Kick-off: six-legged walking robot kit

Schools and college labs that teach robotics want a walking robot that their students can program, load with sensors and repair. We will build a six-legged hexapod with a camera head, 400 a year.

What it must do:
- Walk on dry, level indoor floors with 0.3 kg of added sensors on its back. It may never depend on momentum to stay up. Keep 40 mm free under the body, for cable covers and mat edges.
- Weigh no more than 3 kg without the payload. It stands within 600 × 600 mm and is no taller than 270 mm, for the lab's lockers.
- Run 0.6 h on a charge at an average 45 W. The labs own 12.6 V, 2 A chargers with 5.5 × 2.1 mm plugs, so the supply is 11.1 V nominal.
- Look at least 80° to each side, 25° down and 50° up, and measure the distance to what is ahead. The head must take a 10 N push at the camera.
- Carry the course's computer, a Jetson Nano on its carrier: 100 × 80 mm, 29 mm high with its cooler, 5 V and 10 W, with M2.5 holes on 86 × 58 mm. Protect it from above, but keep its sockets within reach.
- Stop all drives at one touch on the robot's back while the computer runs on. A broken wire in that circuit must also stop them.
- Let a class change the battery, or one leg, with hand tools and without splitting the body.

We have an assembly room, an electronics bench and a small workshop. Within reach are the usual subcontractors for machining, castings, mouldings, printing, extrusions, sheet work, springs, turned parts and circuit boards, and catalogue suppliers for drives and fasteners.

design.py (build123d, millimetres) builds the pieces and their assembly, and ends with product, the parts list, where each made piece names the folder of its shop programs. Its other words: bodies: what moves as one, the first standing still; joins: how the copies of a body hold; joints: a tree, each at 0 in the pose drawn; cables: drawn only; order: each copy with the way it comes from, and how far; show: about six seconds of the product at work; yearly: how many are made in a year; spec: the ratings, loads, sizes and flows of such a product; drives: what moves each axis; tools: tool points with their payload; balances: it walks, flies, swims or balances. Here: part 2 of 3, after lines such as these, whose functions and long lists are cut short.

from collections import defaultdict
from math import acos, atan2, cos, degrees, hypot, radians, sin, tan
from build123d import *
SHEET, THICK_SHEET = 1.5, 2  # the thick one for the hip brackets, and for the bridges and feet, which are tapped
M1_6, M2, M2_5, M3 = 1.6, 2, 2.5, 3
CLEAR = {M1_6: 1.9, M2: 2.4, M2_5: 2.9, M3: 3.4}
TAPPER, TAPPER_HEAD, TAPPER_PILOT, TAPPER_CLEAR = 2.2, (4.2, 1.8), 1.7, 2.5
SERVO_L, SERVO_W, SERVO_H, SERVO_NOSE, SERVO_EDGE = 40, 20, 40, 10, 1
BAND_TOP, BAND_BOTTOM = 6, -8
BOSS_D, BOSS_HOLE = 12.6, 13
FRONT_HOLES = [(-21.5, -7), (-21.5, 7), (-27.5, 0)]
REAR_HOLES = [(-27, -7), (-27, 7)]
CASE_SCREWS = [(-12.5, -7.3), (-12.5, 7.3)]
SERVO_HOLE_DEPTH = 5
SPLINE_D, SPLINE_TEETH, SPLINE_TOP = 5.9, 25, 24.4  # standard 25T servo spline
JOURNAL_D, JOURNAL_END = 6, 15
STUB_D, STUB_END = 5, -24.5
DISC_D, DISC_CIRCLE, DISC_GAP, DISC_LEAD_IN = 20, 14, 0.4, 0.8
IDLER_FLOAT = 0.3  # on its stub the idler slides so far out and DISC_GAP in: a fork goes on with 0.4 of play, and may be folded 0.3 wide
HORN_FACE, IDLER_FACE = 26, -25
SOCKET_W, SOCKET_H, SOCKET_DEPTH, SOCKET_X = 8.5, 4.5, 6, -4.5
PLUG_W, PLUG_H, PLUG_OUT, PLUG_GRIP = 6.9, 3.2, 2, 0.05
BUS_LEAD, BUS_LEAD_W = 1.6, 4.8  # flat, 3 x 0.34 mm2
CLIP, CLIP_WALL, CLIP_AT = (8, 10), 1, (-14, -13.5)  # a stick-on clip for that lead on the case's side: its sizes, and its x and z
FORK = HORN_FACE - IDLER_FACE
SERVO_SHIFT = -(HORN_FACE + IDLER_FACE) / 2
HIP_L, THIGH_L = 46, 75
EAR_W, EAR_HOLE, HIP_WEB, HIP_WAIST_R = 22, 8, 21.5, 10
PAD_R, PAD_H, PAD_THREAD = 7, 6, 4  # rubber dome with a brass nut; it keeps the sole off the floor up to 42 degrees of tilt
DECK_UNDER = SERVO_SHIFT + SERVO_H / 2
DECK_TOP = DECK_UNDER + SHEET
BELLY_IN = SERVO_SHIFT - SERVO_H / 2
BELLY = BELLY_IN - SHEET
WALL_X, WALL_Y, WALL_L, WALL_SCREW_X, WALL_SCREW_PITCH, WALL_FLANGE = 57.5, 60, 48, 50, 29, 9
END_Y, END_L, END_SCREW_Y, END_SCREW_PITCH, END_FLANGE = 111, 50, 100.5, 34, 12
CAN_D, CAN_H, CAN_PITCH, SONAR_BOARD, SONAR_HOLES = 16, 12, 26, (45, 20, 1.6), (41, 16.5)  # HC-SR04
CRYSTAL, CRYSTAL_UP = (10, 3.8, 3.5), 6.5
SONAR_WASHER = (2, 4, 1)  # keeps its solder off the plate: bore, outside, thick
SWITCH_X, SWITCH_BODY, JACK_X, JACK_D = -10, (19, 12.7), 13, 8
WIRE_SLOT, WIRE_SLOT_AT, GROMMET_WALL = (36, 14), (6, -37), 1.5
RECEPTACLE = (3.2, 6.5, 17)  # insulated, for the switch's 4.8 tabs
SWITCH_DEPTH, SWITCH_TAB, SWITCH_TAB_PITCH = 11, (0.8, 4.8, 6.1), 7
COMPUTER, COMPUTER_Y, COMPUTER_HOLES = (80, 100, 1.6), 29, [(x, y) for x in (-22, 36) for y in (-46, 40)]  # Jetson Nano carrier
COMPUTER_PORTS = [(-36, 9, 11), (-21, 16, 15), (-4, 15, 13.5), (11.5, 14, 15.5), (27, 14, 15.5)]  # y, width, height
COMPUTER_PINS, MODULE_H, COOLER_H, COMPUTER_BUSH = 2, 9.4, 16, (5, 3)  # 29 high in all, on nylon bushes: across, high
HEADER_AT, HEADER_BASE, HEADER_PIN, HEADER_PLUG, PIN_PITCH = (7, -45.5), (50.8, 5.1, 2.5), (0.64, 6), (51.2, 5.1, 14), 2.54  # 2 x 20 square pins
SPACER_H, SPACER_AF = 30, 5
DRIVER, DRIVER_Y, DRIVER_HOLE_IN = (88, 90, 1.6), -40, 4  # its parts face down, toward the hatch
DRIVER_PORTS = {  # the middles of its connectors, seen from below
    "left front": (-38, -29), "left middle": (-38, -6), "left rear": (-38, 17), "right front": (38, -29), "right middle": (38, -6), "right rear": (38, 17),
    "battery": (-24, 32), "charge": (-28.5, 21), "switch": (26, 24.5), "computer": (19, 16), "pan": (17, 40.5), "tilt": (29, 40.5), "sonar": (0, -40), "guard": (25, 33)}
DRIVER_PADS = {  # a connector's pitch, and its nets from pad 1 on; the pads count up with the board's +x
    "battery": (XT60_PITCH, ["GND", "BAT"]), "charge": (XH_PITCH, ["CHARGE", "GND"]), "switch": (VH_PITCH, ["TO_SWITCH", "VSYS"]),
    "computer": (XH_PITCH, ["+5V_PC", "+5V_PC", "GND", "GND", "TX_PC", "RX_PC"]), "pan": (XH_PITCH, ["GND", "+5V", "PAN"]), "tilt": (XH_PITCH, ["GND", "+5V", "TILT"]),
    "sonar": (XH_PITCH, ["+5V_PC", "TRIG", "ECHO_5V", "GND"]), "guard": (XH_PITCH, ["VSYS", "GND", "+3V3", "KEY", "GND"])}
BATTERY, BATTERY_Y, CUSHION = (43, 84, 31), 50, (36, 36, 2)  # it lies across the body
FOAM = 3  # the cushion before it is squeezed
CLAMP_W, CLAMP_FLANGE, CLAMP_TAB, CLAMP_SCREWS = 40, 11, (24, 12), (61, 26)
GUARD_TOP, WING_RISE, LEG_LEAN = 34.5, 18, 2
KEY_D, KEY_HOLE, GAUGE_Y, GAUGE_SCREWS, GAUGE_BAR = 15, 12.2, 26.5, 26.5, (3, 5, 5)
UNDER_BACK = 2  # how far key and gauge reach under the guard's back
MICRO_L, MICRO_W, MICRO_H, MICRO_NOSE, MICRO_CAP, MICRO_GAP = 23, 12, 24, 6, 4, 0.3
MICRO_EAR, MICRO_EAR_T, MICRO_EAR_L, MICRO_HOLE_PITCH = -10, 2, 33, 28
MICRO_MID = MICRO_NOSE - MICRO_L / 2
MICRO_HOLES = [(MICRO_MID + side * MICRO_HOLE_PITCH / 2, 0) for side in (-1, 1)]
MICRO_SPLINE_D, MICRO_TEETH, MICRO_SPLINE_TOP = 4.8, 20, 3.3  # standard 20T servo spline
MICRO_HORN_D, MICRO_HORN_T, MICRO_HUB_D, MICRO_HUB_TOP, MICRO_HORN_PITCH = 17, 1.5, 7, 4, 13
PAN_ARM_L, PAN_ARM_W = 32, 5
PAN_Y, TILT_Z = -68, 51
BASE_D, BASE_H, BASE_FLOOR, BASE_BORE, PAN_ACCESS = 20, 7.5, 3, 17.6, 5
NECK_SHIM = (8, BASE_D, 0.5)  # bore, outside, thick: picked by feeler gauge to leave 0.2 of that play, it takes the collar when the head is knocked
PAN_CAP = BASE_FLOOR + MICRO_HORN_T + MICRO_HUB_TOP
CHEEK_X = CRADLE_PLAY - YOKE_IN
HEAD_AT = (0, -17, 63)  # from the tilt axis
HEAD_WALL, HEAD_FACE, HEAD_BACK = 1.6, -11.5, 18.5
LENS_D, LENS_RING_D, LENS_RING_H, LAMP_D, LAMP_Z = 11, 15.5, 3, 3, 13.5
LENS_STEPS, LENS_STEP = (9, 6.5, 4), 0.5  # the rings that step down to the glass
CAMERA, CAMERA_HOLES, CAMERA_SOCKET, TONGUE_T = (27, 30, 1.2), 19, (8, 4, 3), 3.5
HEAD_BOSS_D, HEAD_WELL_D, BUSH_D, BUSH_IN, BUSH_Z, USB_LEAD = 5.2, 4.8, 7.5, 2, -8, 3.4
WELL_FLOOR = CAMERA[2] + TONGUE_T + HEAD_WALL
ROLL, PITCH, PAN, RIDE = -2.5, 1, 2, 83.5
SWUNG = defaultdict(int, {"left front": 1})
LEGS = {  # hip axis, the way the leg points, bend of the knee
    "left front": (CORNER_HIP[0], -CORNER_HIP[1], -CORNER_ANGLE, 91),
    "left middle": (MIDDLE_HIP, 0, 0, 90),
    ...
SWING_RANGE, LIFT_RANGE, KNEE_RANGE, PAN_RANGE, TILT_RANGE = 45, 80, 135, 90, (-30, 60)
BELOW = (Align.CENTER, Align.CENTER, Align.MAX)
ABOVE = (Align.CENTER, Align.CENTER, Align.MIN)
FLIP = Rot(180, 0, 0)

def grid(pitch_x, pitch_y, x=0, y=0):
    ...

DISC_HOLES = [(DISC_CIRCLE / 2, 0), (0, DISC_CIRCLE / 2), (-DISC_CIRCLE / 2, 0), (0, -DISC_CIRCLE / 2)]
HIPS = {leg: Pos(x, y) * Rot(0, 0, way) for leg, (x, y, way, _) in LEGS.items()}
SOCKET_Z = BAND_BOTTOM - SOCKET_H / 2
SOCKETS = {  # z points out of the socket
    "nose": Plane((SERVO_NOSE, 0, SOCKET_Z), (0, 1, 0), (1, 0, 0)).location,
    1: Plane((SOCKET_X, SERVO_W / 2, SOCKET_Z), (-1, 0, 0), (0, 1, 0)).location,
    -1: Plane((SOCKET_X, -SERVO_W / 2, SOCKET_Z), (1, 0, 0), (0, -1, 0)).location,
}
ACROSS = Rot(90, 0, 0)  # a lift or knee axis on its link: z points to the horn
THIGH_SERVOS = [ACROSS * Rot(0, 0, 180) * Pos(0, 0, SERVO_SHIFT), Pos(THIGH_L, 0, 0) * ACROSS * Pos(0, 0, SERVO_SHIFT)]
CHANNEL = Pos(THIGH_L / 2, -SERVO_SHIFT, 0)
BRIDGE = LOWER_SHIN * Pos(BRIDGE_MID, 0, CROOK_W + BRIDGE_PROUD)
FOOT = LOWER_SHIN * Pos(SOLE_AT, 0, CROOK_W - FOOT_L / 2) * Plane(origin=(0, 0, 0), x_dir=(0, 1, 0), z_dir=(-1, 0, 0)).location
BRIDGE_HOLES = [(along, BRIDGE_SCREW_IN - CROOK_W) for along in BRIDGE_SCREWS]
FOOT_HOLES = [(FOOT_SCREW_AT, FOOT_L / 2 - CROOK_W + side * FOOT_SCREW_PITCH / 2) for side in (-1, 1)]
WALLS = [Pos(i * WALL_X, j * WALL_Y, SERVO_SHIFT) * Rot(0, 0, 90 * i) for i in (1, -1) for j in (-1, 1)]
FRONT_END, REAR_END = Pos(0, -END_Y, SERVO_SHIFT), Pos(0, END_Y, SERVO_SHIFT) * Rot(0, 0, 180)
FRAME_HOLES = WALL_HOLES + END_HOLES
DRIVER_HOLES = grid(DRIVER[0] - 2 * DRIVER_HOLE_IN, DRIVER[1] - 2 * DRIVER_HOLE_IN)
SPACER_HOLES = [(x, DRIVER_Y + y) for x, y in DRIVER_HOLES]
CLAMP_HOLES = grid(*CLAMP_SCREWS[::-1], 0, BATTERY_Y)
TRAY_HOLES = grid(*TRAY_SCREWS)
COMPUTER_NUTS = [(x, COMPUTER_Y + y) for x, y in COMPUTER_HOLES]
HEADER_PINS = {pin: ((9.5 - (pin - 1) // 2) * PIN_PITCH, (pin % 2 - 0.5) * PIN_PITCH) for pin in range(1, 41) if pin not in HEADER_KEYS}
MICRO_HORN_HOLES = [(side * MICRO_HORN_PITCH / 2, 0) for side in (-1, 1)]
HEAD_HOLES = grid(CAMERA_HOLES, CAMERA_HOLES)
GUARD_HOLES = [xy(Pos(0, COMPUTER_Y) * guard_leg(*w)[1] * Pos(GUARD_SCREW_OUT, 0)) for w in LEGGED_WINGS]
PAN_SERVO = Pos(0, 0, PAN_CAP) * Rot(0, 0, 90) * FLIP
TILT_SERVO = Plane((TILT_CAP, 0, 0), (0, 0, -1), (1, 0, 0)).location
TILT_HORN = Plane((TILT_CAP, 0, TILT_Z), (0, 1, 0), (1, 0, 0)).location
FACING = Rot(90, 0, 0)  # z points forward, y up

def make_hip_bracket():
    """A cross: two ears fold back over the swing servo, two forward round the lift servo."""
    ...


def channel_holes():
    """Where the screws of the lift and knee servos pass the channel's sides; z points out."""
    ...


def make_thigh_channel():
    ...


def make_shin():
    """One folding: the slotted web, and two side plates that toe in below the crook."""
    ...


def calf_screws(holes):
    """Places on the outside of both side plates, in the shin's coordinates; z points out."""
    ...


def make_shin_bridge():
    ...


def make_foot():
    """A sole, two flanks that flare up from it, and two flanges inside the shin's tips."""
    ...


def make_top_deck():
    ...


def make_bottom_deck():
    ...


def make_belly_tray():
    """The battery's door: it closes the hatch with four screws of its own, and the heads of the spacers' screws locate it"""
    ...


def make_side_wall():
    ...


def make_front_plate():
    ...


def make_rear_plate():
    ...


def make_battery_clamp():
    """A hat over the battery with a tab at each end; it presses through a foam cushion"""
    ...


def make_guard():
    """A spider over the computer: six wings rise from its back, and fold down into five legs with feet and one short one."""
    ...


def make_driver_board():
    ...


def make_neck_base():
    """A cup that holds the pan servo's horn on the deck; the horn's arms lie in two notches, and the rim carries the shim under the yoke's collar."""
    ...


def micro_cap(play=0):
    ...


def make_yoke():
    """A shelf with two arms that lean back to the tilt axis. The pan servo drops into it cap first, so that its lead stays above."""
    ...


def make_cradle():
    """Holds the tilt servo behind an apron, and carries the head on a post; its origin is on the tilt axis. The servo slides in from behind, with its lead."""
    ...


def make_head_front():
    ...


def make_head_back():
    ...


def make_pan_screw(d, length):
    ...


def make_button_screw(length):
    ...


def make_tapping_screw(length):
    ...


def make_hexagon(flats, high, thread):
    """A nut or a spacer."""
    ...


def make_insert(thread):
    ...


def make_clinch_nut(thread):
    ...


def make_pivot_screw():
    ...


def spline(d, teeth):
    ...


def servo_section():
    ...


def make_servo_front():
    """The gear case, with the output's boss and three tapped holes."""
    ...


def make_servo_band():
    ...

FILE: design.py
def socket_block():
    with BuildPart() as block:
        with Locations((SOCKET_X, 0, SOCKET_Z)):
            Box(SOCKET_W, SERVO_W, SOCKET_H)
            Box(SERVO_NOSE - SOCKET_X, SOCKET_W, SOCKET_H, align=(Align.MIN, Align.CENTER, Align.CENTER))
    return block.part


def make_servo_rear():
    """The board case, with the idler's stub and two tapped holes."""
    with BuildPart() as case:
        extrude(Pos(0, 0, -SERVO_H / 2) * servo_section(), SERVO_H / 2 + BAND_BOTTOM)
        chamfer(case.edges().group_by(Axis.Z)[0], SERVO_EDGE)
        add(socket_block(), mode=Mode.SUBTRACT)
        with Locations(Pos(0, 0, -SERVO_H / 2) * FLIP):
            Cylinder(BOSS_D / 2, SHEET, align=ABOVE)
            Cylinder(STUB_D / 2, -STUB_END - SERVO_H / 2, align=ABOVE)
            with Locations(*REAR_HOLES):
                Hole(M2 / 2, SERVO_HOLE_DEPTH)
            with Locations(*CASE_SCREWS):
                Cylinder(1.9, 1.5, align=BELOW, mode=Mode.SUBTRACT)
                with Locations((0, 0, -1.5)):
                    Cylinder(1.5, 1.3, align=ABOVE)
        with Locations((0, 0, STUB_END)):
            Cylinder(M3 / 2, SERVO_HOLE_DEPTH + 1, align=ABOVE, mode=Mode.SUBTRACT)
    return case.part


def plug_section(width):
    """A three-pin plug with its key."""
    with BuildSketch() as section:
        Rectangle(width, PLUG_H)
        with Locations((0, -PLUG_H / 2)):
            Rectangle(3, SOCKET_H - PLUG_H)
    return section.sketch


def make_servo_sockets():
    with BuildPart() as sockets:
        add(socket_block())
        for mouth in SOCKETS.values():
            extrude(mouth * plug_section(PLUG_W - PLUG_GRIP), -SOCKET_DEPTH, mode=Mode.SUBTRACT)
    return sockets.part


def make_servo_plug():
    with BuildPart() as plug:
        extrude(Pos(0, 0, -SOCKET_DEPTH) * plug_section(PLUG_W), SOCKET_DEPTH + PLUG_OUT)
    return plug.part


def make_servo_output():
    root = SERVO_H / 2 + SHEET + DISC_GAP
    with BuildPart() as shaft:
        with Locations((0, 0, JOURNAL_END)):
            Cylinder(JOURNAL_D / 2, root - JOURNAL_END, align=ABOVE)
        extrude(Pos(0, 0, root) * spline(SPLINE_D, SPLINE_TEETH), SPLINE_TOP - root)
        with Locations((0, 0, SPLINE_TOP)):
            Hole(M3 / 2, SERVO_HOLE_DEPTH + 1)
    return shaft.part


def make_horn():
    root = SERVO_H / 2 + SHEET + DISC_GAP
    with BuildPart() as horn:
        with Locations((0, 0, HORN_FACE)):
            Cylinder(DISC_D / 2, HORN_FACE - root, align=BELOW)
            chamfer(horn.edges().filter_by(GeomType.CIRCLE), DISC_LEAD_IN)
            CounterBoreHole(CLEAR[M3] / 2, EAR_HOLE / 2 - 0.5, 0.5)
            with Locations(*DISC_HOLES):
                Hole(M2_5 / 2)
        extrude(Pos(0, 0, root) * spline(SPLINE_D, SPLINE_TEETH), SPLINE_TOP - root, mode=Mode.SUBTRACT)
    return horn.part


def make_idler():
    with BuildPart() as idler:
        with Locations(Pos(0, 0, IDLER_FACE) * FLIP):
            Cylinder(DISC_D / 2, -IDLER_FACE - SERVO_H / 2 - SHEET - DISC_GAP, align=BELOW)
            chamfer(idler.edges().filter_by(GeomType.CIRCLE), DISC_LEAD_IN)
            CounterBoreHole(STUB_D / 2 + 0.03, EAR_HOLE / 2 - 0.5, STUB_END - IDLER_FACE + IDLER_FLOAT)
            with Locations(*DISC_HOLES):
                Hole(M2_5 / 2)
    return idler.part


def make_foot_pad():
    """A dome with a nut moulded in."""
    with BuildPart() as pad:
        with BuildSketch(Plane.XZ):
            with BuildLine():
                rim = (PAD_R**2 - (PAD_R - PAD_H) ** 2) ** 0.5
                RadiusArc((0, -PAD_H), (rim, 0), -PAD_R)
                Polyline((rim, 0), (0, 0), (0, -PAD_H))
            make_face()
        revolve()
        Hole(M2_5 / 2, PAD_THREAD)
    return pad.part


def make_micro_case():
    with BuildPart() as case:
        with Locations((MICRO_MID, 0, -MICRO_CAP)):
            Box(MICRO_L, MICRO_W, MICRO_H - MICRO_CAP, align=BELOW)
        with BuildSketch(Plane.XY.offset(MICRO_EAR)):
            with Locations((MICRO_MID, 0)):
                Rectangle(MICRO_EAR_L, MICRO_W)
            with Locations(*MICRO_HOLES):
                Circle(TAPPER_CLEAR / 2 - 0.1, mode=Mode.SUBTRACT)
        extrude(amount=MICRO_EAR_T)
        extrude(micro_cap(), -MICRO_CAP)
        Hole(MICRO_SPLINE_D / 2 + 0.03, MICRO_CAP)
    return case.part


def make_micro_output():
    with BuildPart() as shaft:
        with Locations((0, 0, -MICRO_CAP)):
            Cylinder(MICRO_SPLINE_D / 2, MICRO_CAP + MICRO_GAP, align=ABOVE)
        extrude(Pos(0, 0, MICRO_GAP) * spline(MICRO_SPLINE_D, MICRO_TEETH), MICRO_SPLINE_TOP - MICRO_GAP)
        with Locations((0, 0, MICRO_SPLINE_TOP)):
            Hole(M2 / 2, SERVO_HOLE_DEPTH)
    return shaft.part


def make_micro_horn(arms):
    """A hub with two arms, or with a disc."""
    with BuildPart() as horn:
        with Locations((0, 0, MICRO_GAP)):
            Cylinder(MICRO_HUB_D / 2, MICRO_HUB_TOP - MICRO_GAP, align=ABOVE)
        with BuildSketch(Plane.XY.offset(MICRO_HUB_TOP)):
            if arms:
                SlotOverall(PAN_ARM_L, PAN_ARM_W)
                Circle(MICRO_HUB_D / 2)
            else:
                Circle(MICRO_HORN_D / 2)
        extrude(amount=MICRO_HORN_T)
        with Locations((0, 0, 0), *MICRO_HORN_HOLES):
            Hole(CLEAR[M2] / 2)
        extrude(spline(MICRO_SPLINE_D, MICRO_TEETH), MICRO_SPLINE_TOP, mode=Mode.SUBTRACT)
    return horn.part


def make_sonar_board():
    with BuildPart() as board:
        Box(*SONAR_BOARD, align=BELOW)
        with Locations(*grid(*SONAR_HOLES)):
            Hole(1)
        with Locations((0, 0, -SONAR_BOARD[2])):
            with GridLocations(13, 0, 3, 1):
                Box(4, 9, 1.5, align=BELOW)
            with Locations((0, -7.5)):
                Box(10.2, 2.5, 8, align=BELOW)
    return board.part


def make_sonar_can():
    with BuildPart() as can:
        Cylinder(CAN_D / 2, CAN_H, align=ABOVE)
        fillet(can.edges().sort_by(Axis.Z)[-1], 0.6)
        with Locations((0, 0, CAN_H)):
            Hole(CAN_D / 2 - 1.6, 2)
    return can.part


def make_sonar_mesh():
    with BuildPart() as mesh:
        Cylinder(CAN_D / 2 - 1.6, 1, align=ABOVE)
        with Locations((0, 0, 1)):
            Cone(2.5, 1, 0.6, align=ABOVE)
    return mesh.part


def make_sonar_crystal():
    with BuildPart() as crystal:
        with BuildSketch():
            SlotOverall(*CRYSTAL[:2])
        extrude(amount=CRYSTAL[2])
    return crystal.part


def make_computer_board():
    with BuildPart() as board:
        with BuildSketch():
            RectangleRounded(*COMPUTER[:2], 3)
            with Locations(*COMPUTER_HOLES):
                Circle(1.35, mode=Mode.SUBTRACT)
        extrude(amount=COMPUTER[2])
        with Locations((14, 0, COMPUTER[2])):
            Box(45, 70, MODULE_H, align=ABOVE)
        with Locations((*HEADER_AT, COMPUTER[2])):
            Box(*HEADER_BASE, align=ABOVE)
            with Locations(*[(x, y, HEADER_BASE[2]) for x, y in HEADER_PINS.values()]):
                Box(HEADER_PIN[0], *HEADER_PIN, align=ABOVE)
        with Locations(HEADER_AT):
            Box(19 * PIN_PITCH + HEADER_PIN[0], PIN_PITCH + HEADER_PIN[0], COMPUTER_PINS, align=BELOW)
        with Locations((8 - COMPUTER[0] / 2, -3)):
            Box(8, 70, COMPUTER_PINS, align=BELOW)
    return board.part


def make_computer_ports():
    """Supply, display, network and two USB stacks, on the right edge"""
    with BuildPart() as ports:
        with Locations((-COMPUTER[0] / 2 + 1, 0, COMPUTER[2])):
            Box(12, 66, 1, align=(Align.MIN, Align.CENTER, Align.MIN))
            for y, wide, high in COMPUTER_PORTS:
                with Locations((0, y)):
                    Box(12, wide, high, align=(Align.MIN, Align.CENTER, Align.MIN))
                with Locations((0, y, 4), (0, y, high - 4)):
                    Box(18, wide - 2, 4.6, mode=Mode.SUBTRACT)
    return ports.part


def make_computer_cooler():
    """A finned sink with a fan let into it"""
    with BuildPart() as cooler:
        with Locations((16, 0, COMPUTER[2] + MODULE_H)):
            Box(39, 59, 3, align=ABOVE)
            with GridLocations(3.8, 0, 11, 1):
                Box(1, 59, COOLER_H, align=ABOVE)
            with Locations((0, -12, 3)):
                Cylinder(15.5, COOLER_H, align=ABOVE, mode=Mode.SUBTRACT)
                Cylinder(6.5, 10, align=ABOVE)
                with PolarLocations(10, 7):
                    Box(9, 0.8, 9, rotation=(0, 0, 20), align=ABOVE)
    return cooler.part


def make_usb_plug(grip):
    """A USB-A plug; grip: the sizes of what stands out of the socket."""
    with BuildPart() as plug:
        Box(12 + PLUG_GRIP, 4.6, 9, align=BELOW)
        Box(*grip, align=ABOVE)
    return plug.part


def make_header_plug():
    """It covers the whole header. Turned round, or set a row or a pin aside, it stands with a stopped cavity on a pin's tip, and no contact is made."""
    with BuildPart() as plug:
        Box(*HEADER_PLUG, align=ABOVE)
        with Locations(*HEADER_PINS.values()):
            Box(HEADER_PIN[0] - PLUG_GRIP, HEADER_PIN[0], HEADER_PIN[1] + 1, align=ABOVE, mode=Mode.SUBTRACT)
    return plug.part


def make_receptacle():
    with BuildPart() as receptacle:
        Box(*RECEPTACLE, align=ABOVE)
        Box(SWITCH_TAB[0] - PLUG_GRIP, SWITCH_TAB[1], SWITCH_TAB[2] + 1, align=ABOVE, mode=Mode.SUBTRACT)
    return receptacle.part


def make_battery():
    with BuildPart() as battery:
        Box(*BATTERY, align=ABOVE)
        fillet(battery.edges().filter_by(Axis.Y), 3)
    return battery.part


def make_cushion():
    with BuildPart() as cushion:
        Box(*CUSHION[:2], FOAM, align=BELOW)
    return cushion.part


def make_switch():
    with BuildPart() as switch:
        Box(21, 15, 2, align=ABOVE)
        Box(*SWITCH_BODY, SWITCH_DEPTH, align=BELOW)
        with Locations((0, 0, -SWITCH_DEPTH)), GridLocations(SWITCH_TAB_PITCH, 0, 2, 1):
            Box(*SWITCH_TAB, align=BELOW)
        with BuildSketch(Plane.XZ):
            Polygon((-7.8, 2), (7.8, 2), (8.3, 5.1), (0, 3.2), (-8.3, 3), align=None)
        extrude(amount=5, both=True)
    return switch.part


def make_jack():
    with BuildPart() as jack:
        Cylinder(5, 2, align=ABOVE)
        Cylinder(JACK_D / 2, 8, align=BELOW)
        Cylinder(3.25, 13, align=BELOW)
        with Locations((0, 0, 2)):
            Cylinder(2.8, 9, align=BELOW, mode=Mode.SUBTRACT)
            Cylinder(1, 9, align=BELOW)
    return jack.part


def make_grommet():
    with BuildPart() as grommet:
        for z, high, more in ((-1, 1, GROMMET_WALL), (0, SHEET, 0), (SHEET, 1, GROMMET_WALL)):
            with BuildSketch(Plane.XY.offset(z)):
                SlotOverall(*[size + 2 * more for size in WIRE_SLOT])
                SlotOverall(*[size - 2 * GROMMET_WALL for size in WIRE_SLOT], mode=Mode.SUBTRACT)
            extrude(amount=high)
    return grommet.part


def make_cable_bush():
    """The strain relief that is moulded on the camera's lead."""
    with BuildPart() as bush:
        Cone(BUSH_D / 2 + 1, USB_LEAD / 2 + 1, 3, align=ABOVE)
        Cylinder(BUSH_D / 2, HEAD_WALL, align=BELOW)
        with Locations((0, 0, -HEAD_WALL)):
            Cone(BUSH_D / 2 - 0.5, BUSH_D / 2 + 0.6, BUSH_IN, align=BELOW)
        Hole(USB_LEAD / 2)
    return bush.part


def make_cable_clip():
    """It sticks on z = 0; the flat lead is pushed in sideways, past a bead under its tongue."""
    (length, width), roof = CLIP, CLIP_WALL + BUS_LEAD
    with BuildPart() as clip:
        Box(length, width, CLIP_WALL, align=ABOVE)
        with BuildSketch(Plane.YZ):
            with Locations((0, CLIP_WALL)):
                Rectangle(BUS_LEAD_W + 3 * CLIP_WALL, BUS_LEAD + CLIP_WALL, align=(Align.CENTER, Align.MIN))
                with Locations((CLIP_WALL, 0)):
                    Rectangle(BUS_LEAD_W + 3 * CLIP_WALL, BUS_LEAD, align=(Align.CENTER, Align.MIN), mode=Mode.SUBTRACT)
            with Locations((BUS_LEAD_W / 2 + 0.8 * CLIP_WALL, roof)):
                Circle(CLIP_WALL / 2)
        extrude(amount=length / 2, both=True)
    return clip.part


def make_washer(bore, across, thick):
    with BuildPart() as washer:
        Cylinder(across / 2, thick, align=ABOVE)
        Hole(bore / 2)
    return washer.part


def make_key():
    with BuildPart() as key:
        Cylinder(KEY_D / 2, 1.2, align=ABOVE)
        chamfer(key.edges().sort_by(Axis.Z)[-1], 0.6)
        Cylinder(KEY_HOLE / 2 - 0.1, SHEET + UNDER_BACK, align=BELOW)
        with Locations((0, 0, -SHEET)):
            Cone(KEY_HOLE / 2 - 0.1, KEY_HOLE / 2 + 0.3, UNDER_BACK, align=BELOW)
    return key.part


def make_gauge():
    with BuildPart() as gauge:
        Box(GAUGE_SCREWS + 5, 9, UNDER_BACK, align=BELOW)
        with GridLocations(GAUGE_BAR[2], 0, 4, 1):
            Box(GAUGE_BAR[0] - 0.3, GAUGE_BAR[1] - 0.3, SHEET, align=ABOVE)
        with GridLocations(GAUGE_SCREWS, 0, 2, 1):
            Hole(M2 / 2)
    return gauge.part


def make_camera_board():
    with BuildPart() as board:
        with BuildSketch():
            with Locations((0, 1.5)):
                RectangleRounded(*CAMERA[:2], 2)
            with Locations(*HEAD_HOLES):
                Circle(TAPPER_CLEAR / 2, mode=Mode.SUBTRACT)
        extrude(amount=-CAMERA[2])
        Box(13, 13, 4, align=ABOVE)
        with Locations((0, 0, -CAMERA[2])):
            Box(*CAMERA_SOCKET, align=BELOW)
    return board.part


def make_camera_lens():
    with BuildPart() as lens:
        with Locations((0, 0, 4)):
            Cylinder(LENS_D / 2, LENS_RING_H - HEAD_FACE - 4, align=ABOVE)
        with Locations((0, 0, LENS_RING_H - HEAD_FACE)):
            for k, across in enumerate(LENS_STEPS, 1):
                Hole(across / 2, k * LENS_STEP)
    return lens.part


def make_camera_lamp():
    with BuildPart() as lamp:
        Cylinder(LAMP_D / 2, 4 - HEAD_FACE, align=ABOVE)
        fillet(lamp.edges().sort_by(Axis.Z)[-1], 1.2)
    return lamp.part


# ================= Where each copy stands, on which body, and how it gets there =================
PLACES, BODIES, JOINS, JOINTS, DRIVES = defaultdict(list), defaultdict(list, body=[]), [], [], []
X, Y, Z = (1, 0, 0), (0, 1, 0), (0, 0, 1)
NX, NY, NZ = (-1, 0, 0), (0, -1, 0), (0, 0, -1)


def point(place, at=(0, 0, 0)):
    return [round(v, 4) for v in (place * Pos(*at)).position]


def heading(place, way):
    return [round(v, 6) for v in ((place * Pos(*way)).position - place.position).normalized()]


def copies(piece, body, *places):
    names = [f"{piece}-{len(PLACES[piece]) + k + 1}" for k in range(len(places))]
    PLACES[piece] += places
    BODIES[body] += names
    return names


def put(names, place, way=Z, travel=15):
    return {"put": names, "from": heading(place, way), "travel": travel}


def fit(piece, body, place, holes=((0, 0),), way=Z, travel=15):
    """The step that brings copies of a piece to these spots of a place, down its z unless told otherwise."""
    return put(copies(piece, body, *[place * Pos(*p) for p in holes]), place, way, travel)


def pressed(piece, body, into, place, holes=((0, 0),)):
    """The step that presses nuts or inserts into the piece which the step `into` brought. Inserts are melted in, and hold by their knurls"""
    step = fit(piece, body, place, holes, travel=6)
    JOINS.extend([name, into["put"][0], "press"] for name in step["put"])
    return step


def channel(piece, place, screw_in, screw_pitch):
    """A channel between the decks with its four clinch nuts."""
    bare, holes = fit(piece, "body", place), [(side * screw_pitch / 2, screw_in) for side in (-1, 1)]
    return [bare, *[pressed("Clinch nut", "body", bare, place * Rot(0, turn, 0) * Pos(0, 0, SHEET - SERVO_H / 2), holes) for turn in (0, 180)]]


def group(name, steps, place, way=Z, travel=60):
    return [{"group": name, "steps": steps}, put(["@" + name], place, way, travel)]


def hinge(name, on, moves, place, axis, low, high, by, rated, peak, speed):
    JOINTS.append({"name": name, "type": "hinge", "on": on, "moves": moves, "at": point(place), "axis": heading(place, axis), "range": [round(low, 1), round(high, 1)]})
    DRIVES.append({"joint": name, "by": by, "rated": rated, "peak": peak, "speed": speed, "brake": False})


BODY = Pos(0, 0, RIDE) * Rot(PITCH, ROLL, 0)
DECK, UNDERSIDE, UNDER_TRAY = BODY * Pos(0, 0, DECK_TOP), BODY * Pos(0, 0, BELLY) * FLIP, BODY * Pos(0, 0, BELLY - SHEET) * FLIP
DRIVER_AT = BODY * Pos(0, DRIVER_Y, BELLY_IN + SPACER_H + DRIVER[2]) * Rot(0, 180, 0)
COMPUTER_AT = DECK * Pos(0, COMPUTER_Y, COMPUTER_BUSH[1])
BATTERY_AT = BODY * Pos(0, BATTERY_Y, BELLY) * Rot(0, 0, 90)
GUARD_AT = DECK * Pos(0, COMPUTER_Y)
NECK = DECK * Pos(0, PAN_Y) * Rot(0, 0, PAN)
CRADLE = NECK * Pos(0, 0, TILT_Z)
HEAD = CRADLE * Pos(*HEAD_AT)
SONAR = BODY * FRONT_END * FACING * Pos(0, 0, -SHEET - SONAR_WASHER[2])
PANEL = BODY * REAR_END * FACING
RECEPTACLES = [PANEL * Pos(SWITCH_X + side * SWITCH_TAB_PITCH / 2, 0, -SWITCH_DEPTH) * FLIP for side in (-1, 1)]
RADIO, USB = (COMPUTER_AT * Plane((1 - COMPUTER[0] / 2, COMPUTER_PORTS[-1][0], COMPUTER[2] + z), NY, NX).location for z in (4, COMPUTER_PORTS[-1][2] - 4))
HEADER_PLUG_AT = COMPUTER_AT * Pos(*HEADER_AT, COMPUTER[2] + HEADER_BASE[2])
PAD_CENTRE = (FOOT * Pos(0, 0, PAD_R - PAD_H)).position


def links(leg, swing, lift, knee):
    hip = BODY * HIPS[leg] * Rot(0, 0, SWUNG[leg] + swing)
    thigh = hip * Pos(HIP_L, 0, 0) * Rot(0, -lift, 0)
    return hip, thigh, thigh * Pos(THIGH_L, 0, 0) * Rot(0, knee, 0)


def standing(leg):
    """The lift at which this leg's pad touches the floor."""
    low, high = 0, LIFT_RANGE
    while high - low > 0.001:
        lift = (low + high) / 2
        if point(links(leg, 0, lift, LEGS[leg][3])[2], PAD_CENTRE)[2] < PAD_R:
            low = lift
        else:
            high = lift
    return high


LIFTS = {leg: standing(leg) for leg in LEGS}
LINKS = {leg: links(leg, 0, LIFTS[leg], LEGS[leg][3]) for leg in LEGS}


def leg_servo(body, place, turns, fork):
    """One servo whose case stands on a body and whose output turns with a fork."""
    case = [name for part in ("front", "band", "rear", "sockets") for name in copies("Servo " + part, body, place)]
    return case + copies("Servo output", turns, fork * Pos(0, 0, SERVO_SHIFT))


def discs(turns, fork):
    place = fork * Pos(0, 0, SERVO_SHIFT)
    return [fit("Horn", turns, place), fit("Idler", turns, place, way=NZ)]


def fork_screws(body, turns, fork, ear=THICK_SHEET, idler_screw="Horn screw"):
    """Four screws and a centre screw on each side of a fork; the idler's centre screw stands in the case."""
    top, under = fork * Pos(0, 0, FORK / 2), fork * FLIP * Pos(0, 0, FORK / 2)
    return [fit("Horn screw", turns, top * Pos(0, 0, ear), DISC_HOLES), fit("Centre screw", turns, top * Pos(0, 0, -0.5)),
            fit(idler_screw, turns, under * Pos(0, 0, ear), DISC_HOLES), fit("Centre screw", body, under * Pos(0, 0, IDLER_FACE - STUB_END))]


def plug(body, servo, place, socket):
    step = fit("Servo plug", body, place * SOCKETS[socket], travel=SOCKET_DEPTH + 1)
    JOINS.append([step["put"][0], servo[3], "press"])
    return step

def hind_side(leg):
    """The side of a swing servo that looks to the rear."""
    return 1 if leg.startswith("left") else -1


def lift_socket(leg):
    return -1 if leg == "left middle" else "nose"


def knee_socket(leg):
    return "nose" if leg.startswith("left") else -1


def build_leg(leg):
    """The leg is built aside with its three servos, slid between the decks, and held by five screws."""
    (hip, thigh, shin), knee, mount = LINKS[leg], LEGS[leg][3], BODY * HIPS[leg]
    hip_body, thigh_body, shin_body = (f"{leg} {link}" for link in ("hip", "thigh", "shin"))
    lift_fork, knee_fork = hip * Pos(HIP_L, 0, 0) * ACROSS, shin * ACROSS
    swing_at, (lift_at, knee_at) = mount * Pos(0, 0, SERVO_SHIFT), (thigh * place for place in THIGH_SERVOS)
    swing_servo = leg_servo("body", swing_at, hip_body, hip)
    lift_servo, knee_servo = leg_servo(thigh_body, lift_at, hip_body, lift_fork), leg_servo(thigh_body, knee_at, shin_body, knee_fork)
    hinge(f"{leg} swing", "body", hip_body, hip, Z, -SWING_RANGE - SWUNG[leg], SWING_RANGE - SWUNG[leg], swing_servo[::4], *LEG_SERVO)
    hinge(f"{leg} lift", hip_body, thigh_body, thigh, NY, -LIFT_RANGE - LIFTS[leg], LIFT_RANGE - LIFTS[leg], lift_servo[::4], *LEG_SERVO)
    hinge(f"{leg} knee", thigh_body, shin_body, shin, Y, -knee, KNEE_RANGE - knee, knee_servo[::4], *LEG_SERVO)

    sole = shin * FOOT
    foot = [fit("Foot", shin_body, sole), fit("Foot pad", shin_body, sole, way=NZ), fit("Horn screw", shin_body, sole * Pos(0, 0, THICK_SHEET))]
    lower = [fit("Shin", shin_body, shin), fit("Shin bridge", shin_body, shin * BRIDGE), *group(f"{leg} foot", foot, sole, Y, 30)]
    holes = [shin * p for p in calf_screws(BRIDGE_HOLES + FOOT_HOLES)]
    lower += [put(copies("Shin screw", shin_body, *side), side[0]) for side in (holes[:4], holes[4:])]

    steps = [fit("Thigh channel", thigh_body, thigh * CHANNEL), put(lift_servo, thigh, NZ, 25), put(knee_servo, thigh, NZ, 25)]
    holes = [thigh * CHANNEL * p for p in channel_holes()]
    steps += [put(copies("Servo screw", thigh_body, *side), side[0]) for side in (holes[:3] + holes[5:8], holes[3:5] + holes[8:])]
    steps += discs(hip_body, lift_fork) + discs(shin_body, knee_fork)
    steps += [plug(thigh_body, lift_servo, lift_at, lift_socket(leg)), plug(thigh_body, lift_servo, lift_at, 1), plug(thigh_body, knee_servo, knee_at, knee_socket(leg))]
    if knee_socket(leg) == "nose":
        steps.append(fit("Cable clip", thigh_body, knee_at * Pos(CLIP_AT[0], -SERVO_W / 2, CLIP_AT[1]) * Rot(90, 0, 0)))
        JOINS.append([steps[-1]["put"][0], knee_servo[2], "glue"])
    steps += [fit("Hip bracket", hip_body, hip, way=NX, travel=35), *fork_screws(thigh_body, hip_body, lift_fork)]
    steps += [*group(f"{leg} lower leg", lower, shin, X, 35), *fork_screws(thigh_body, shin_body, knee_fork, SHEET, "Short screw")]
    swing = [put(swing_servo, mount), *discs(hip_body, hip), plug("body", swing_servo, swing_at, hind_side(leg)), plug("body", swing_servo, swing_at, "nose")]
    steps += [*group(f"{leg} swing servo", swing, hip, NX, 35), *fork_screws("body", hip_body, hip)]
    return [*group(f"{leg} leg", steps, mount, X, 50), fit("Servo screw", "body", mount * Pos(0, 0, DECK_TOP), FRONT_HOLES),
            fit("Servo screw", "body", mount * Pos(0, 0, BELLY) * FLIP, REAR_HOLES)]


def build_neck():
    """The steps that set the yoke's servo on its horn in the neck base, and those that hang the head's cradle in the yoke."""
    pan_at, tilt_at = NECK * PAN_SERVO, CRADLE * TILT_SERVO
    pan_horn, tilt_horn = DECK * Pos(0, PAN_Y, PAN_CAP) * FLIP, NECK * TILT_HORN
    pan = copies("Micro servo case", "neck", pan_at) + copies("Micro servo output", "body", pan_horn)
    tilt = copies("Micro servo case", "head", tilt_at) + copies("Micro servo output", "neck", tilt_horn)
    hinge("head pan", "body", "neck", NECK, Z, -PAN_RANGE - PAN, PAN_RANGE - PAN, pan, *MICRO_SERVO)
    hinge("head tilt", "neck", "head", CRADLE, NX, *TILT_RANGE, tilt, *MICRO_SERVO)
    ears, disc, face = Pos(0, 0, MICRO_EAR + MICRO_EAR_T), Pos(0, 0, MICRO_HUB_TOP + MICRO_HORN_T), HEAD * FACING
    camera = copies("Camera board", "head", face) + copies("Camera lens", "head", face) + copies("Camera lamp", "head", face * Pos(0, LAMP_Z))
    cheek = CRADLE * Plane(origin=(CHEEK_X, 0, 0), z_dir=NX).location
    JOINS.extend([[camera[1], camera[0], "glue"], [camera[2], camera[0], "solder"]])  # the lens is screwed into its holder before it is glued
    back = HEAD * Plane.ZX.offset(HEAD_BACK).location
    nape = [fit("Head back", "head", HEAD), fit("Cable bush", "head", back * Pos(BUSH_Z, 0))]
    JOINS.append(["Cable bush-1", "Head back-1", "snap"])
    cradle, yoke = fit("Cradle", "head", CRADLE), fit("Yoke", "neck", NECK)
    head = [cradle, pressed("Pivot insert", "head", cradle, cheek), put(tilt, tilt_at, Y, 20), fit("Ear screw", "head", tilt_at * ears, MICRO_HOLES),
            put(camera, face, travel=20), fit("Head front", "head", HEAD, way=NY, travel=25), *group("nape", nape, HEAD, Y, 25),
            fit("Head screw", "head", HEAD * Plane.ZX.offset(WELL_FLOOR).location, HEAD_HOLES, travel=30)]
    neck = [yoke, pressed("Horn insert", "neck", yoke, tilt_horn * Pos(0, 0, MICRO_HUB_TOP), MICRO_HORN_HOLES), put(pan, pan_at, NZ, 25),
            fit("Ear screw", "neck", pan_at * Pos(0, 0, MICRO_EAR) * FLIP, MICRO_HOLES)]
    base = [fit("Neck base", "body", DECK * Pos(0, PAN_Y)), fit("Pan horn", "body", pan_horn, way=NZ),
            fit("Base screw", "body", DECK * Pos(0, PAN_Y, BASE_FLOOR + MICRO_HORN_T), MICRO_HORN_HOLES), fit("Small nut", "body", DECK * Pos(0, PAN_Y, -SHEET) * FLIP, MICRO_HORN_HOLES),
            fit("Neck shim", "body", DECK * Pos(0, PAN_Y, BASE_H)), *group("neck", neck, DECK, travel=30), fit("Servo screw", "body", pan_horn * disc)]
    return base, [*group("head", head, NECK, travel=50), fit("Tilt horn", "neck", tilt_horn), fit("Small screw", "neck", tilt_horn * disc, MICRO_HORN_HOLES),
                  fit("Servo screw", "neck", tilt_horn * disc), fit("Pivot screw", "head", cheek)]


def build_robot():
    from_below = lambda holes: [(x, -y) for x, y in holes]
    bottom = fit("Bottom deck", "body", BODY * Pos(0, 0, BELLY))
    order = [bottom, pressed("Clinch nut", "body", bottom, BODY * Pos(0, 0, BELLY_IN), TRAY_HOLES),
             fit("Spacer", "body", BODY * Pos(0, 0, BELLY_IN), SPACER_HOLES), fit("Horn screw", "body", UNDERSIDE, from_below(SPACER_HOLES)),
             fit("Driver board", "body", DRIVER_AT, way=NZ), fit("Horn screw", "body", DRIVER_AT * FLIP, DRIVER_HOLES)]
    tray = [fit("Belly tray", "body", UNDER_TRAY * FLIP), fit("Battery", "body", BATTERY_AT)]
    clamp = [fit("Battery clamp", "body", BATTERY_AT), fit("Cushion", "body", BATTERY_AT * Pos(0, 0, BATTERY[2] + CUSHION[2]), way=NZ, travel=30)]
    clamp.append(pressed("Clinch nut", "body", clamp[0], BATTERY_AT * Pos(0, 0, SHEET), grid(*CLAMP_SCREWS)))
    JOINS.append(["Cushion-1", "Battery clamp-1", "glue"])
    tray += [*group("clamp", clamp, BODY), fit("Frame screw", "body", UNDER_TRAY, from_below(CLAMP_HOLES))]

    cans = [SONAR * Pos(side * CAN_PITCH / 2, 0) for side in (-1, 1)]
    sonar = (copies("Sonar board", "body", SONAR) + copies("Sonar can", "body", *cans) + copies("Sonar mesh", "body", *[can * Pos(0, 0, CAN_H - 2) for can in cans])
             + copies("Sonar crystal", "body", SONAR * Pos(0, CRYSTAL_UP)))
    JOINS.extend([name, sonar[0], "solder"] for name in sonar[1:3] + sonar[5:])
    front = [*channel("Front plate", BODY * FRONT_END, END_Y - END_SCREW_Y, END_SCREW_PITCH), fit("Sonar screw", "body", BODY * FRONT_END * FACING, grid(*SONAR_HOLES)),
             fit("Sonar washer", "body", SONAR, grid(*SONAR_HOLES), NZ), put(sonar, SONAR, NZ, 30), fit("Sonar nut", "body", SONAR * Pos(0, 0, -SONAR_BOARD[2]) * FLIP, grid(*SONAR_HOLES))]
    rear = [*channel("Rear plate", BODY * REAR_END, END_Y - END_SCREW_Y, END_SCREW_PITCH), fit("Main switch", "body", PANEL * Pos(SWITCH_X, 0), travel=25),
            fit("Charge socket", "body", PANEL * Pos(JACK_X, 0), travel=20), fit("Socket nut", "body", PANEL * Pos(JACK_X, 0, -SHEET) * FLIP, travel=20),
            put(copies("Receptacle", "body", *RECEPTACLES), RECEPTACLES[0])]
    JOINS.extend([["Main switch-1", "Rear plate-1", "snap"], *([name, "Main switch-1", "press"] for name in rear[-1]["put"])])
    order += [*group("front", front, BODY), *group("rear", rear, BODY)]
    for k, wall in enumerate(WALLS, 1):
        order += group(f"wall {k}", channel("Side wall", BODY * wall, WALL_X - WALL_SCREW_X, WALL_SCREW_PITCH), BODY)
    order.append(fit("Frame screw", "body", UNDERSIDE, from_below(FRAME_HOLES)))

    computer = [name for part in ("board", "ports", "cooler") for name in copies("Computer " + part, "body", COMPUTER_AT)]
    neck, head = build_neck()
    top = fit("Top deck", "body", BODY * Pos(0, 0, DECK_UNDER))
    under = DECK * Pos(0, 0, -SHEET) * FLIP
    deck = [top, pressed("Clinch nut", "body", top, under, from_below(GUARD_HOLES)), pressed("Computer nut", "body", top, under, from_below(COMPUTER_NUTS)),
            fit("Grommet", "body", BODY * Pos(*WIRE_SLOT_AT, DECK_UNDER)), fit("Computer bush", "body", DECK, COMPUTER_NUTS), put(computer, DECK),
            fit("Computer screw", "body", COMPUTER_AT * Pos(0, 0, COMPUTER[2]), COMPUTER_HOLES, travel=30),
            fit("Radio", "body", RADIO), fit("USB plug", "body", USB), fit("Header plug", "body", HEADER_PLUG_AT), *neck]
    JOINS.extend([["Grommet-1", "Top deck-1", "snap"], ["USB plug-1", "Computer ports-1", "press"], ["Radio-1", "Computer ports-1", "press"], ["Header plug-1", "Computer board-1", "press"],
                  ["Computer ports-1", "Computer board-1", "solder"],
                  ["Computer cooler-1", "Computer board-1", "glue"]])  # the cooler comes screwed to its module, on thermal paste
    order += [*group("top deck", deck, BODY), fit("Frame screw", "body", DECK, FRAME_HOLES, travel=70), *head]
    for leg in LEGS:
        order += build_leg(leg)

    back = GUARD_AT * Pos(0, 0, GUARD_TOP)
    guard = [fit("Guard", "body", GUARD_AT), fit("Touch key", "body", back), fit("Charge gauge", "body", back * Pos(0, GAUGE_Y, -SHEET), way=NZ, travel=40),
             fit("Gauge screw", "body", back, [(side * GAUGE_SCREWS / 2, GAUGE_Y) for side in (-1, 1)])]
    JOINS.append(["Touch key-1", "Guard-1", "snap"])
    order += [*group("guard", guard, BODY), fit("Frame screw", "body", DECK * Pos(0, 0, SHEET), GUARD_HOLES)]
    # With the hatch still open, every lead is plugged into the driver board in plain view; the battery's goes in last.
    return order + [*group("tray", tray, BODY, NZ, 40), fit("Tray screw", "body", UNDER_TRAY, from_below(TRAY_HOLES))]


LEG_SERVO, MICRO_SERVO = (1.0, 2.7, 250), (0.05, 0.16, 500)  # N m rated, N m at stall, degrees a second; at 11.1 V and at 5 V
ORDER = build_robot()


# ================= Cables =================
def stop(body, place, at, way):
    return [body, point(place, at), heading(place, way)]


def cable(d, colour, *stops):
    return {"d": d, "finish": colour + " rubber", "through": list(stops)}


def inside(*stops):
    """Stops between the decks, each a point and a heading."""
    return [stop("body", BODY, *p) for p in stops]


def on_pads(name, pads):
    """Where on the driver board a lead ends: amid these pads of a connector, or with none named, amid all."""
    x, y = DRIVER_PORTS[name]
    if pads:
        pitch, nets = DRIVER_PADS[name]
        x += (sum(pads) / len(pads) - (len(nets) + 1) / 2) * pitch
    return x, y


def port(name, way, *pads, low=17):
    """The last stops of a lead that runs this way under the driver board, so far below it, and turns up into a connector."""
    x, y = on_pads(name, pads)
    return [stop("body", DRIVER_AT, (x + TURN_UP * way[0], y - TURN_UP * way[1], low), (-way[0], way[1], 0)),
            *[stop("body", DRIVER_AT, (x, y, z), NZ) for z in (low - TURN_UP, DRIVER[2])]]


def leg_feed(leg):
    """From the driver board to the swing servo."""
    mount, side, out = BODY * HIPS[leg], hind_side(leg), SERVO_W / 2 + PLUG_OUT
    inward = {"front": [((side * 52, -88, -11), (-side * 0.4, 1, 0)), ((side * 51, -76, -11), (0, 1, -0.2))],
              "middle": [((side * 61, 20, -11), (-side, 0, 0)), ((side * 52, 10, -11), NY), ((side * 52, -38, -12), NY)],
              "rear": [((side * 28.3, 112, -4), (0, -1, 0.5)), ((side * 28.3, 98, 5), (0, -1, 0.6)), ((side * 48.5, 68, 10), NY), ((side * 49, 26, 10), (side * 0.1, -1, -0.2)),
                       ((side * 50.5, -15, -8), (0, -1, -0.5))]}[leg.split()[1]]
    return cable(BUS_LEAD, "black", stop("body", mount, (SOCKET_X, side * out, PLUG_LEVEL), (0, side, 0)), stop("body", mount, (SOCKET_X - 7, side * (out + 7), PLUG_LEVEL), NX),
                 *inside(*inward), *port(leg, (-side, 0, 0), low=25))


def hip_lead(leg):
    """From the swing servo through the hip's window to the lift servo, with a slack loop for both joints.
    To the nose socket it is 72 long, and the ends of both ranges ask for 60; to the top socket it is 115 long, and they ask for 90."""
    (hip, thigh, _), out = LINKS[leg], SERVO_W / 2 + PLUG_OUT
    if lift_socket(leg) == "nose":
        loop = [((HIP_WEB + THICK_SHEET / 2, -2, -7), (1, -0.3, 0)), ((29, -4, -15), NZ), ((29, -3, -24), NZ), ((29, 4, -31), Y), ((29.5, -PLUG_LEVEL, -23), Z)]
        end = [((-out, -PLUG_LEVEL, 0), X)]
    else:
        loop = [((18, -9, -12), NY), ((18, -21, 0), Z), ((14.5, -12, 14), (-0.2, 1, 0)), ((15, -2, 9), (0.5, 0.3, -1)), ((HIP_WEB + THICK_SHEET / 2, 0, 4), X), ((29.5, 0, 12), Z)]
        end = [((-SOCKET_X - 3, -PLUG_LEVEL - 6, out + 15), (0.7, 0.7, 0)), ((-SOCKET_X, -PLUG_LEVEL, out), NZ)]
    return cable(BUS_LEAD, "black", stop("body", BODY * HIPS[leg], (out, 0, PLUG_LEVEL), X), *[stop(f"{leg} hip", hip, *p) for p in loop], *[stop(f"{leg} thigh", thigh, *p) for p in end])


def knee_lead(leg):
    """From the lift servo under the thigh to the knee servo; it crosses no joint.
    To the nose socket it is drawn snug through a clip, so that its slack stays under the thigh, and it turns into the plug from the idler's side, along the knee's axis:
    it stays within 18 of that axis, and the shin's web passes at 20.2."""
    out, lane = SERVO_W / 2 + PLUG_OUT, -PLUG_LEVEL
    way = [((-SOCKET_X, lane, -out), NZ), ((-SOCKET_X + 7, lane, -out - 7), X), ((THIGH_L / 2, lane, -out - 2), X)]
    if knee_socket(leg) == "nose":
        way += [((THIGH_L + CLIP_AT[0] + end * CLIP[0] / 2, -SERVO_SHIFT - CLIP_AT[1], -SERVO_W / 2 - CLIP_WALL - BUS_LEAD / 2), X) for end in (-1, 1)]
        way += [((THIGH_L + x, lane + y, z), on) for (x, y, z), on in ROUND_NOSE] + [((THIGH_L + out, lane, 0), NX)]
    else:
        way += [((THIGH_L + SOCKET_X - 7, lane, -out - 7), X), ((THIGH_L + SOCKET_X, lane, -out), Z)]
    return cable(BUS_LEAD, "black", *[stop(f"{leg} thigh", LINKS[leg][1], *p) for p in way])


def from_deck(x, edge, name, *pads):
    """Down through the grommet at x, over the driver board's back, round its rear edge at x = edge, and into a connector."""
    rear, level = DRIVER_Y + DRIVER[1] / 2, DECK_UNDER - 5
    return [stop("body", DECK, (x, WIRE_SLOT_AT[1], -SHEET / 2), NZ),
            *inside(((x, WIRE_SLOT_AT[1] + 6, level), Y), ((edge, rear, level), Y), ((edge, rear + 10, 4), NZ)), *port(name, NY, *pads)]


def over_battery(x, name, pad):
    """From behind the battery up and over it at x, and down into a connector."""
    return [*inside(((x, BATTERY_Y + 27, 8), Z), ((x, BATTERY_Y + 20, 15), NY), ((x, BATTERY_Y - 22, 15), NY), ((x, BATTERY_Y - 32, 0), (0, -0.4, -1))), *port(name, NY, pad, low=24)]


def neck_leads():
    leads = []
    for pad, colour in enumerate(SERVO_WIRES, 1):
        s = (2 - pad) * (WIRE + 0.1)
        leads += [cable(WIRE, colour, stop("neck", NECK, (s, MICRO_NOSE, PAN_CAP + MICRO_H - 2.5), Y), stop("neck", NECK, (s, 18, 33), (0, 1, 0.1)),
                        stop("body", DECK, (s - 4, -35, 20), NZ), *from_deck(s - 4, s - 16, "pan", pad)),
                  cable(WIRE, colour, stop("head", CRADLE, (-8.5, s, -MICRO_NOSE), NZ), stop("head", CRADLE, (-8.5 + s, 8, -13 + s), Y), stop("neck", NECK, (s - 2, 24, 41), (0.4, 1, 0)),
                        stop("body", DECK, (s + 6, -33, 24), (0.2, 0, -1)), *from_deck(s + 6, s - 28, "tilt", pad))]
    return leads


def body_leads():
    leads = []
    for k, (colour, pin) in enumerate(COMPUTER_WIRES):
        x, y = HEADER_PINS[pin]
        leads.append(cable(WIRE, colour, stop("body", HEADER_PLUG_AT, (x, y, HEADER_PLUG[2]), Z), stop("body", DECK, (HEADER_AT[0] + x - 4, y - 23, 27), (-0.7, -1, 0)),
                           stop("body", DECK, (19.5 - 1.6 * k, -33, 15), (-0.3, -0.35, -1)), *from_deck(18.5 - 1.5 * k, 4 - 1.5 * k, "computer", k + 1)))
    for side, colour, receptacle, pad, charge_pad in zip((-1, 1), ("black", "red"), RECEPTACLES, (1, 2), (2, 1)):
        x, y = on_pads("battery", [pad])
        fold = [((side * 2 - 34, BATTERY_Y - BATTERY[0] / 2, -14), NY), ((-23, 17 + side * 2, -14), X), ((39, 20 + side * 2, -15), X), ((49.5, 21.5 + side * 2, -4.5), Z), ((39, 21.5 + side * 2, 6), NX)]
        leads.append(cable(POWER_LEAD, colour, *inside(*fold),  # the fold lets the tray come off before the battery is unplugged
                           *[stop("body", DRIVER_AT, (x, y + on, DRIVER[2] + 4), NY) for on in (17, -1)]))
        leads.append(cable(SWITCH_LEAD, "red", *[stop("body", receptacle, (0, 0, z), Z) for z in (SWITCH_TAB[2], RECEPTACLE[2])],
                           *over_battery(-SWITCH_X - side * SWITCH_TAB_PITCH / 2, "switch", pad)))
        leads.append(cable(SWITCH_LEAD, colour, stop("body", PANEL, (JACK_X + side * 2, 0, -13), NZ), *over_battery(-JACK_X - side * 2, "charge", charge_pad)))
    leads.append(cable(BUS_LEAD, "black", stop("body", SONAR, (0, -7.5, -SONAR_BOARD[2] - 8), NZ), *port("sonar", Y, low=19)))
    for start, x, pads in (((-KEY_HOLE / 2, 0), -9, (3, 4, 5)), ((-13, GAUGE_Y - 4.5), -12, (1, 2))):  # key and gauge
        level = GUARD_TOP - SHEET - UNDER_BACK / 2
        leads.append(cable(SIGNAL_LEAD, "black", stop("body", GUARD_AT, (*start, level), NY), stop("body", GUARD_AT, (x, -30, level - 1), NY),
                           stop("body", DECK, (x + 3, -24, 28), (0.2, -1, -0.3)), *from_deck(x + 12, x - 10, "guard", *pads)))
    loop = [((6, -43, 62), (0.3, -0.1, -1)), ((22, -47, 30), (0.7, -0.15, -1)), ((36, -64, 13), (0.1, -1, -0.3)), ((22, -90, 10), (-1, -0.9, 0)), ((-4, -99, 10), (-1, 0.15, 0)),
            ((-19, -78, 9), (-0.1, 1, 0)), ((-21, -45, 12), (0, 1, 0.4)), ((-21, -18, 25), (0.05, 1, 0.1)), ((-20, 40, 28), (0, 1, 0.05)), ((-33, 56, 30), NX)]
    bush = stop("head", HEAD, (0, HEAD_BACK - HEAD_WALL - BUSH_IN, BUSH_Z), Y)
    leads.append(cable(SIGNAL_LEAD, "black", stop("head", HEAD, (0, CAMERA[2] + CAMERA_SOCKET[2], 0), Y), *[stop("head", HEAD, *p) for p in SERVICE_LOOP], bush))
    leads.append(cable(USB_LEAD, "black", bush, stop("head", HEAD, (0, HEAD_BACK + 3, BUSH_Z), Y), stop("head", HEAD, (1, HEAD_BACK + 20, -26), (0.1, 0.2, -1)),
                       *[stop("body", DECK, *p) for p in loop], stop("body", USB, (0, 3.75, 4.5), NY)))
    return leads


POWER_LEAD, SWITCH_LEAD, SIGNAL_LEAD, WIRE = 3.4, 1.6, 1.6, 1.2  # single 2.5 mm2, single 0.34 mm2, thin sheathed, single 0.25 mm2
PLUG_LEVEL, TURN_UP = SERVO_SHIFT + SOCKET_Z, 6
SERVO_WIRES = ("brown", "red", "orange")  # from pad 1 on: ground, supply, pulse
COMPUTER_WIRES = (("red", 2), ("red", 4), ("black", 6), ("black", 9), ("white", 10), ("purple", 8))  # from pad 1 on, with the header's pin: 5 V twice, ground twice, its RXD, its TXD
ROUND_NOSE = [((7, 7.5, -11.8), (1, 0.2, 0)), ((13.5, 8.5, -8.5), (0.6, 0, 0.8)), ((17, 4.5, -2.5), (0, -0.85, 0.6))]  # from the knee's axis, at the plug's level
SERVICE_LOOP = [  # inside the bush the camera's cores lie in a sleeve 75 long, in one loop between the screw wells, so they are plugged in with the shells 60 apart
    ((3.5, 9.2, 3.5), (1, 0, 1)), ((10.5, 9, 3.5), (1, 0, -1)), ((10.5, 8, -3.5), (-1, -0.1, -1)), ((0, 6.5, -5), NX),
    ((-10.5, 8, -3.5), (-1, 0.1, 1)), ((-10.5, 9, 3.5), (1, 0.1, 1)), ((-3.5, 9.7, 3.5), (1, 0, -1)), ((0, 9.9, -3), NZ)]
CABLES = [lead(leg) for leg in LEGS for lead in (leg_feed, hip_lead, knee_lead)] + neck_leads() + body_leads()


TRIPODS = [("left front", "right middle", "left rear"), ("right front", "left middle", "right rear")]
WALK_OUT, STRIDE, STEP_UP = 70, 25, 16  # feet outboard of the lift axes, half a step, and its height


def step(legs, ahead=0, up=0):
    """Joint values that put these legs' feet so far ahead of their walking places, and so far over the floor."""
    move, shin, crook = {}, hypot(PAD_CENTRE.X, PAD_CENTRE.Z), degrees(atan2(-PAD_CENTRE.Z, PAD_CENTRE.X))
    for leg in legs:
        x, y, _ = (HIPS[leg] * Pos(HIP_L + WALK_OUT, 0)).position
        x, y, z = ((BODY * HIPS[leg]).inverse() * Pos(x, y - ahead, PAD_R + up)).position
        out = hypot(x, y) - HIP_L
        span = hypot(out, z)
        lift = degrees(atan2(z, out) + acos((THIGH_L**2 + span**2 - shin**2) / (2 * THIGH_L * span)))
        knee = 180 - crook - degrees(acos((THIGH_L**2 + shin**2 - span**2) / (2 * THIGH_L * shin)))
        move |= {f"{leg} swing": round(degrees(atan2(y, x)) - SWUNG[leg], 1), f"{leg} lift": round(lift - LIFTS[leg], 1), f"{leg} knee": round(knee - LEGS[leg][3], 1)}
    return move


def gait(ahead, raised=None):
    """The first tripod so far ahead and the second as far back; one of them may be in the air."""
    return step(TRIPODS[0], ahead, STEP_UP * (raised == 0)) | step(TRIPODS[1], -ahead, STEP_UP * (raised == 1))


def placed(piece, shape):
    return [place * shape for place in PLACES[piece]]


if __name__ == "__main__":
    assembly = Compound(children=[
        *placed("Top deck", make_top_deck()),  # Top deck
        *placed("Bottom deck", make_bottom_deck()),  # Bottom deck
        *placed("Side wall", make_side_wall()),  # Side wall
        *placed("Front plate", make_front_plate()),  # Front plate
        *placed("Rear plate", make_rear_plate()),  # Rear plate
        *placed("Battery clamp", make_battery_clamp()),  # Battery clamp
        *placed("Guard", make_guard()),  # Guard
        *placed("Hip bracket", make_hip_bracket()),  # Hip bracket
        *placed("Thigh channel", make_thigh_channel()),  # Thigh channel
        *placed("Shin", make_shin()),  # Shin
        *placed("Shin bridge", make_shin_bridge()),  # Shin bridge
        *placed("Foot", make_foot()),  # Foot
        *placed("Neck base", make_neck_base()),  # Neck base
        *placed("Yoke", make_yoke()),  # Yoke
        *placed("Cradle", make_cradle()),  # Cradle
        *placed("Head front", make_head_front()),  # Head front
        *placed("Head back", make_head_back()),  # Head back
        *placed("Driver board", make_driver_board()),  # Driver board
        *placed("Servo front", make_servo_front()),  # Servo front
        *placed("Servo band", make_servo_band()),  # Servo band
        *placed("Servo rear", make_servo_rear()),  # Servo rear
        *placed("Servo sockets", make_servo_sockets()),  # Servo sockets
        *placed("Servo output", make_servo_output()),  # Servo output
        *placed("Horn", make_horn()),  # Horn
        *placed("Idler", make_idler()),  # Idler
        *placed("Servo plug", make_servo_plug()),  # Servo plug
        *placed("Foot pad", make_foot_pad()),  # Foot pad
        *placed("Sonar board", make_sonar_board()),  # Sonar board
        *placed("Sonar can", make_sonar_can()),  # Sonar can
        *placed("Sonar mesh", make_sonar_mesh()),  # Sonar mesh
        *placed("Sonar crystal", make_sonar_crystal()),  # Sonar crystal
        *placed("Camera board", make_camera_board()),  # Camera board
        *placed("Camera lens", make_camera_lens()),  # Camera lens
        *placed("Camera lamp", make_camera_lamp()),  # Camera lamp
        *placed("Computer board", make_computer_board()),  # Computer board
        *placed("Computer ports", make_computer_ports()),  # Computer ports
        *placed("Computer cooler", make_computer_cooler()),  # Computer cooler
        *placed("USB plug", make_usb_plug((15, 7.5, 9))),  # USB plug
        *placed("Radio", make_usb_plug((14.5, 7, 6))),  # Radio
        *placed("Header plug", make_header_plug()),  # Header plug
        *placed("Battery", make_battery()),  # Battery
        *placed("Cushion", make_cushion()),  # Cushion
        *placed("Grommet", make_grommet()),  # Grommet
        *placed("Pivot screw", make_pivot_screw()),  # Pivot screw
        *placed("Micro servo case", make_micro_case()),  # Micro servo case
        *placed("Micro servo output", make_micro_output()),  # Micro servo output
        *placed("Main switch", make_switch()),  # Main switch
        *placed("Charge socket", make_jack()),  # Charge socket
        *placed("Socket nut", make_hexagon(13, 4, JACK_D)),  # Socket nut
        *placed("Touch key", make_key()),  # Touch key
        *placed("Charge gauge", make_gauge()),  # Charge gauge
        *placed("Spacer", make_hexagon(SPACER_AF, SPACER_H, M2_5)),  # Spacer
        *placed("Horn screw", make_pan_screw(M2_5, 5)),  # Horn screw
        *placed("Short screw", make_pan_screw(M2_5, 4)),  # Short screw
        *placed("Centre screw", make_pan_screw(M3, 5)),  # Centre screw
        *placed("Servo screw", make_pan_screw(M2, 6)),  # Servo screw
        *placed("Shin screw", make_pan_screw(M2, 4)),  # Shin screw
        *placed("Base screw", make_pan_screw(M2, 8)),  # Base screw
        *placed("Frame screw", make_button_screw(5)),  # Frame screw
        *placed("Sonar screw", make_pan_screw(M1_6, 6)),  # Sonar screw
        *placed("Sonar nut", make_hexagon(3.2, 1.3, M1_6)),  # Sonar nut
        *placed("Ear screw", make_tapping_screw(6.5)),  # Ear screw
        *placed("Head screw", make_tapping_screw(13)),  # Head screw
        *placed("Pivot insert", make_insert(M3)),  # Pivot insert
        *placed("Horn insert", make_insert(M2)),  # Horn insert
        *placed("Clinch nut", make_clinch_nut(M3)),  # Clinch nut

        *placed("Pan horn", make_micro_horn(arms=True)),  # Pan horn
        *placed("Tilt horn", make_micro_horn(arms=False)),  # Tilt horn
        *placed("Belly tray", make_belly_tray()),  # Belly tray
        *placed("Cable bush", make_cable_bush()),  # Cable bush
        *placed("Cable clip", make_cable_clip()),  # Cable clip
        *placed("Neck shim", make_washer(*NECK_SHIM)),  # Neck shim
        *placed("Sonar washer", make_washer(*SONAR_WASHER)),  # Sonar washer
        *placed("Small screw", make_pan_screw(M2, 5)),  # Small screw
        *placed("Small nut", make_hexagon(4, 1.6, M2)),  # Small nut
        *placed("Tray screw", make_button_screw(6)),  # Tray screw
        *placed("Computer nut", make_clinch_nut(M2_5)),  # Computer nut
        *placed("Computer bush", make_washer(2.7, *COMPUTER_BUSH)),  # Computer bush
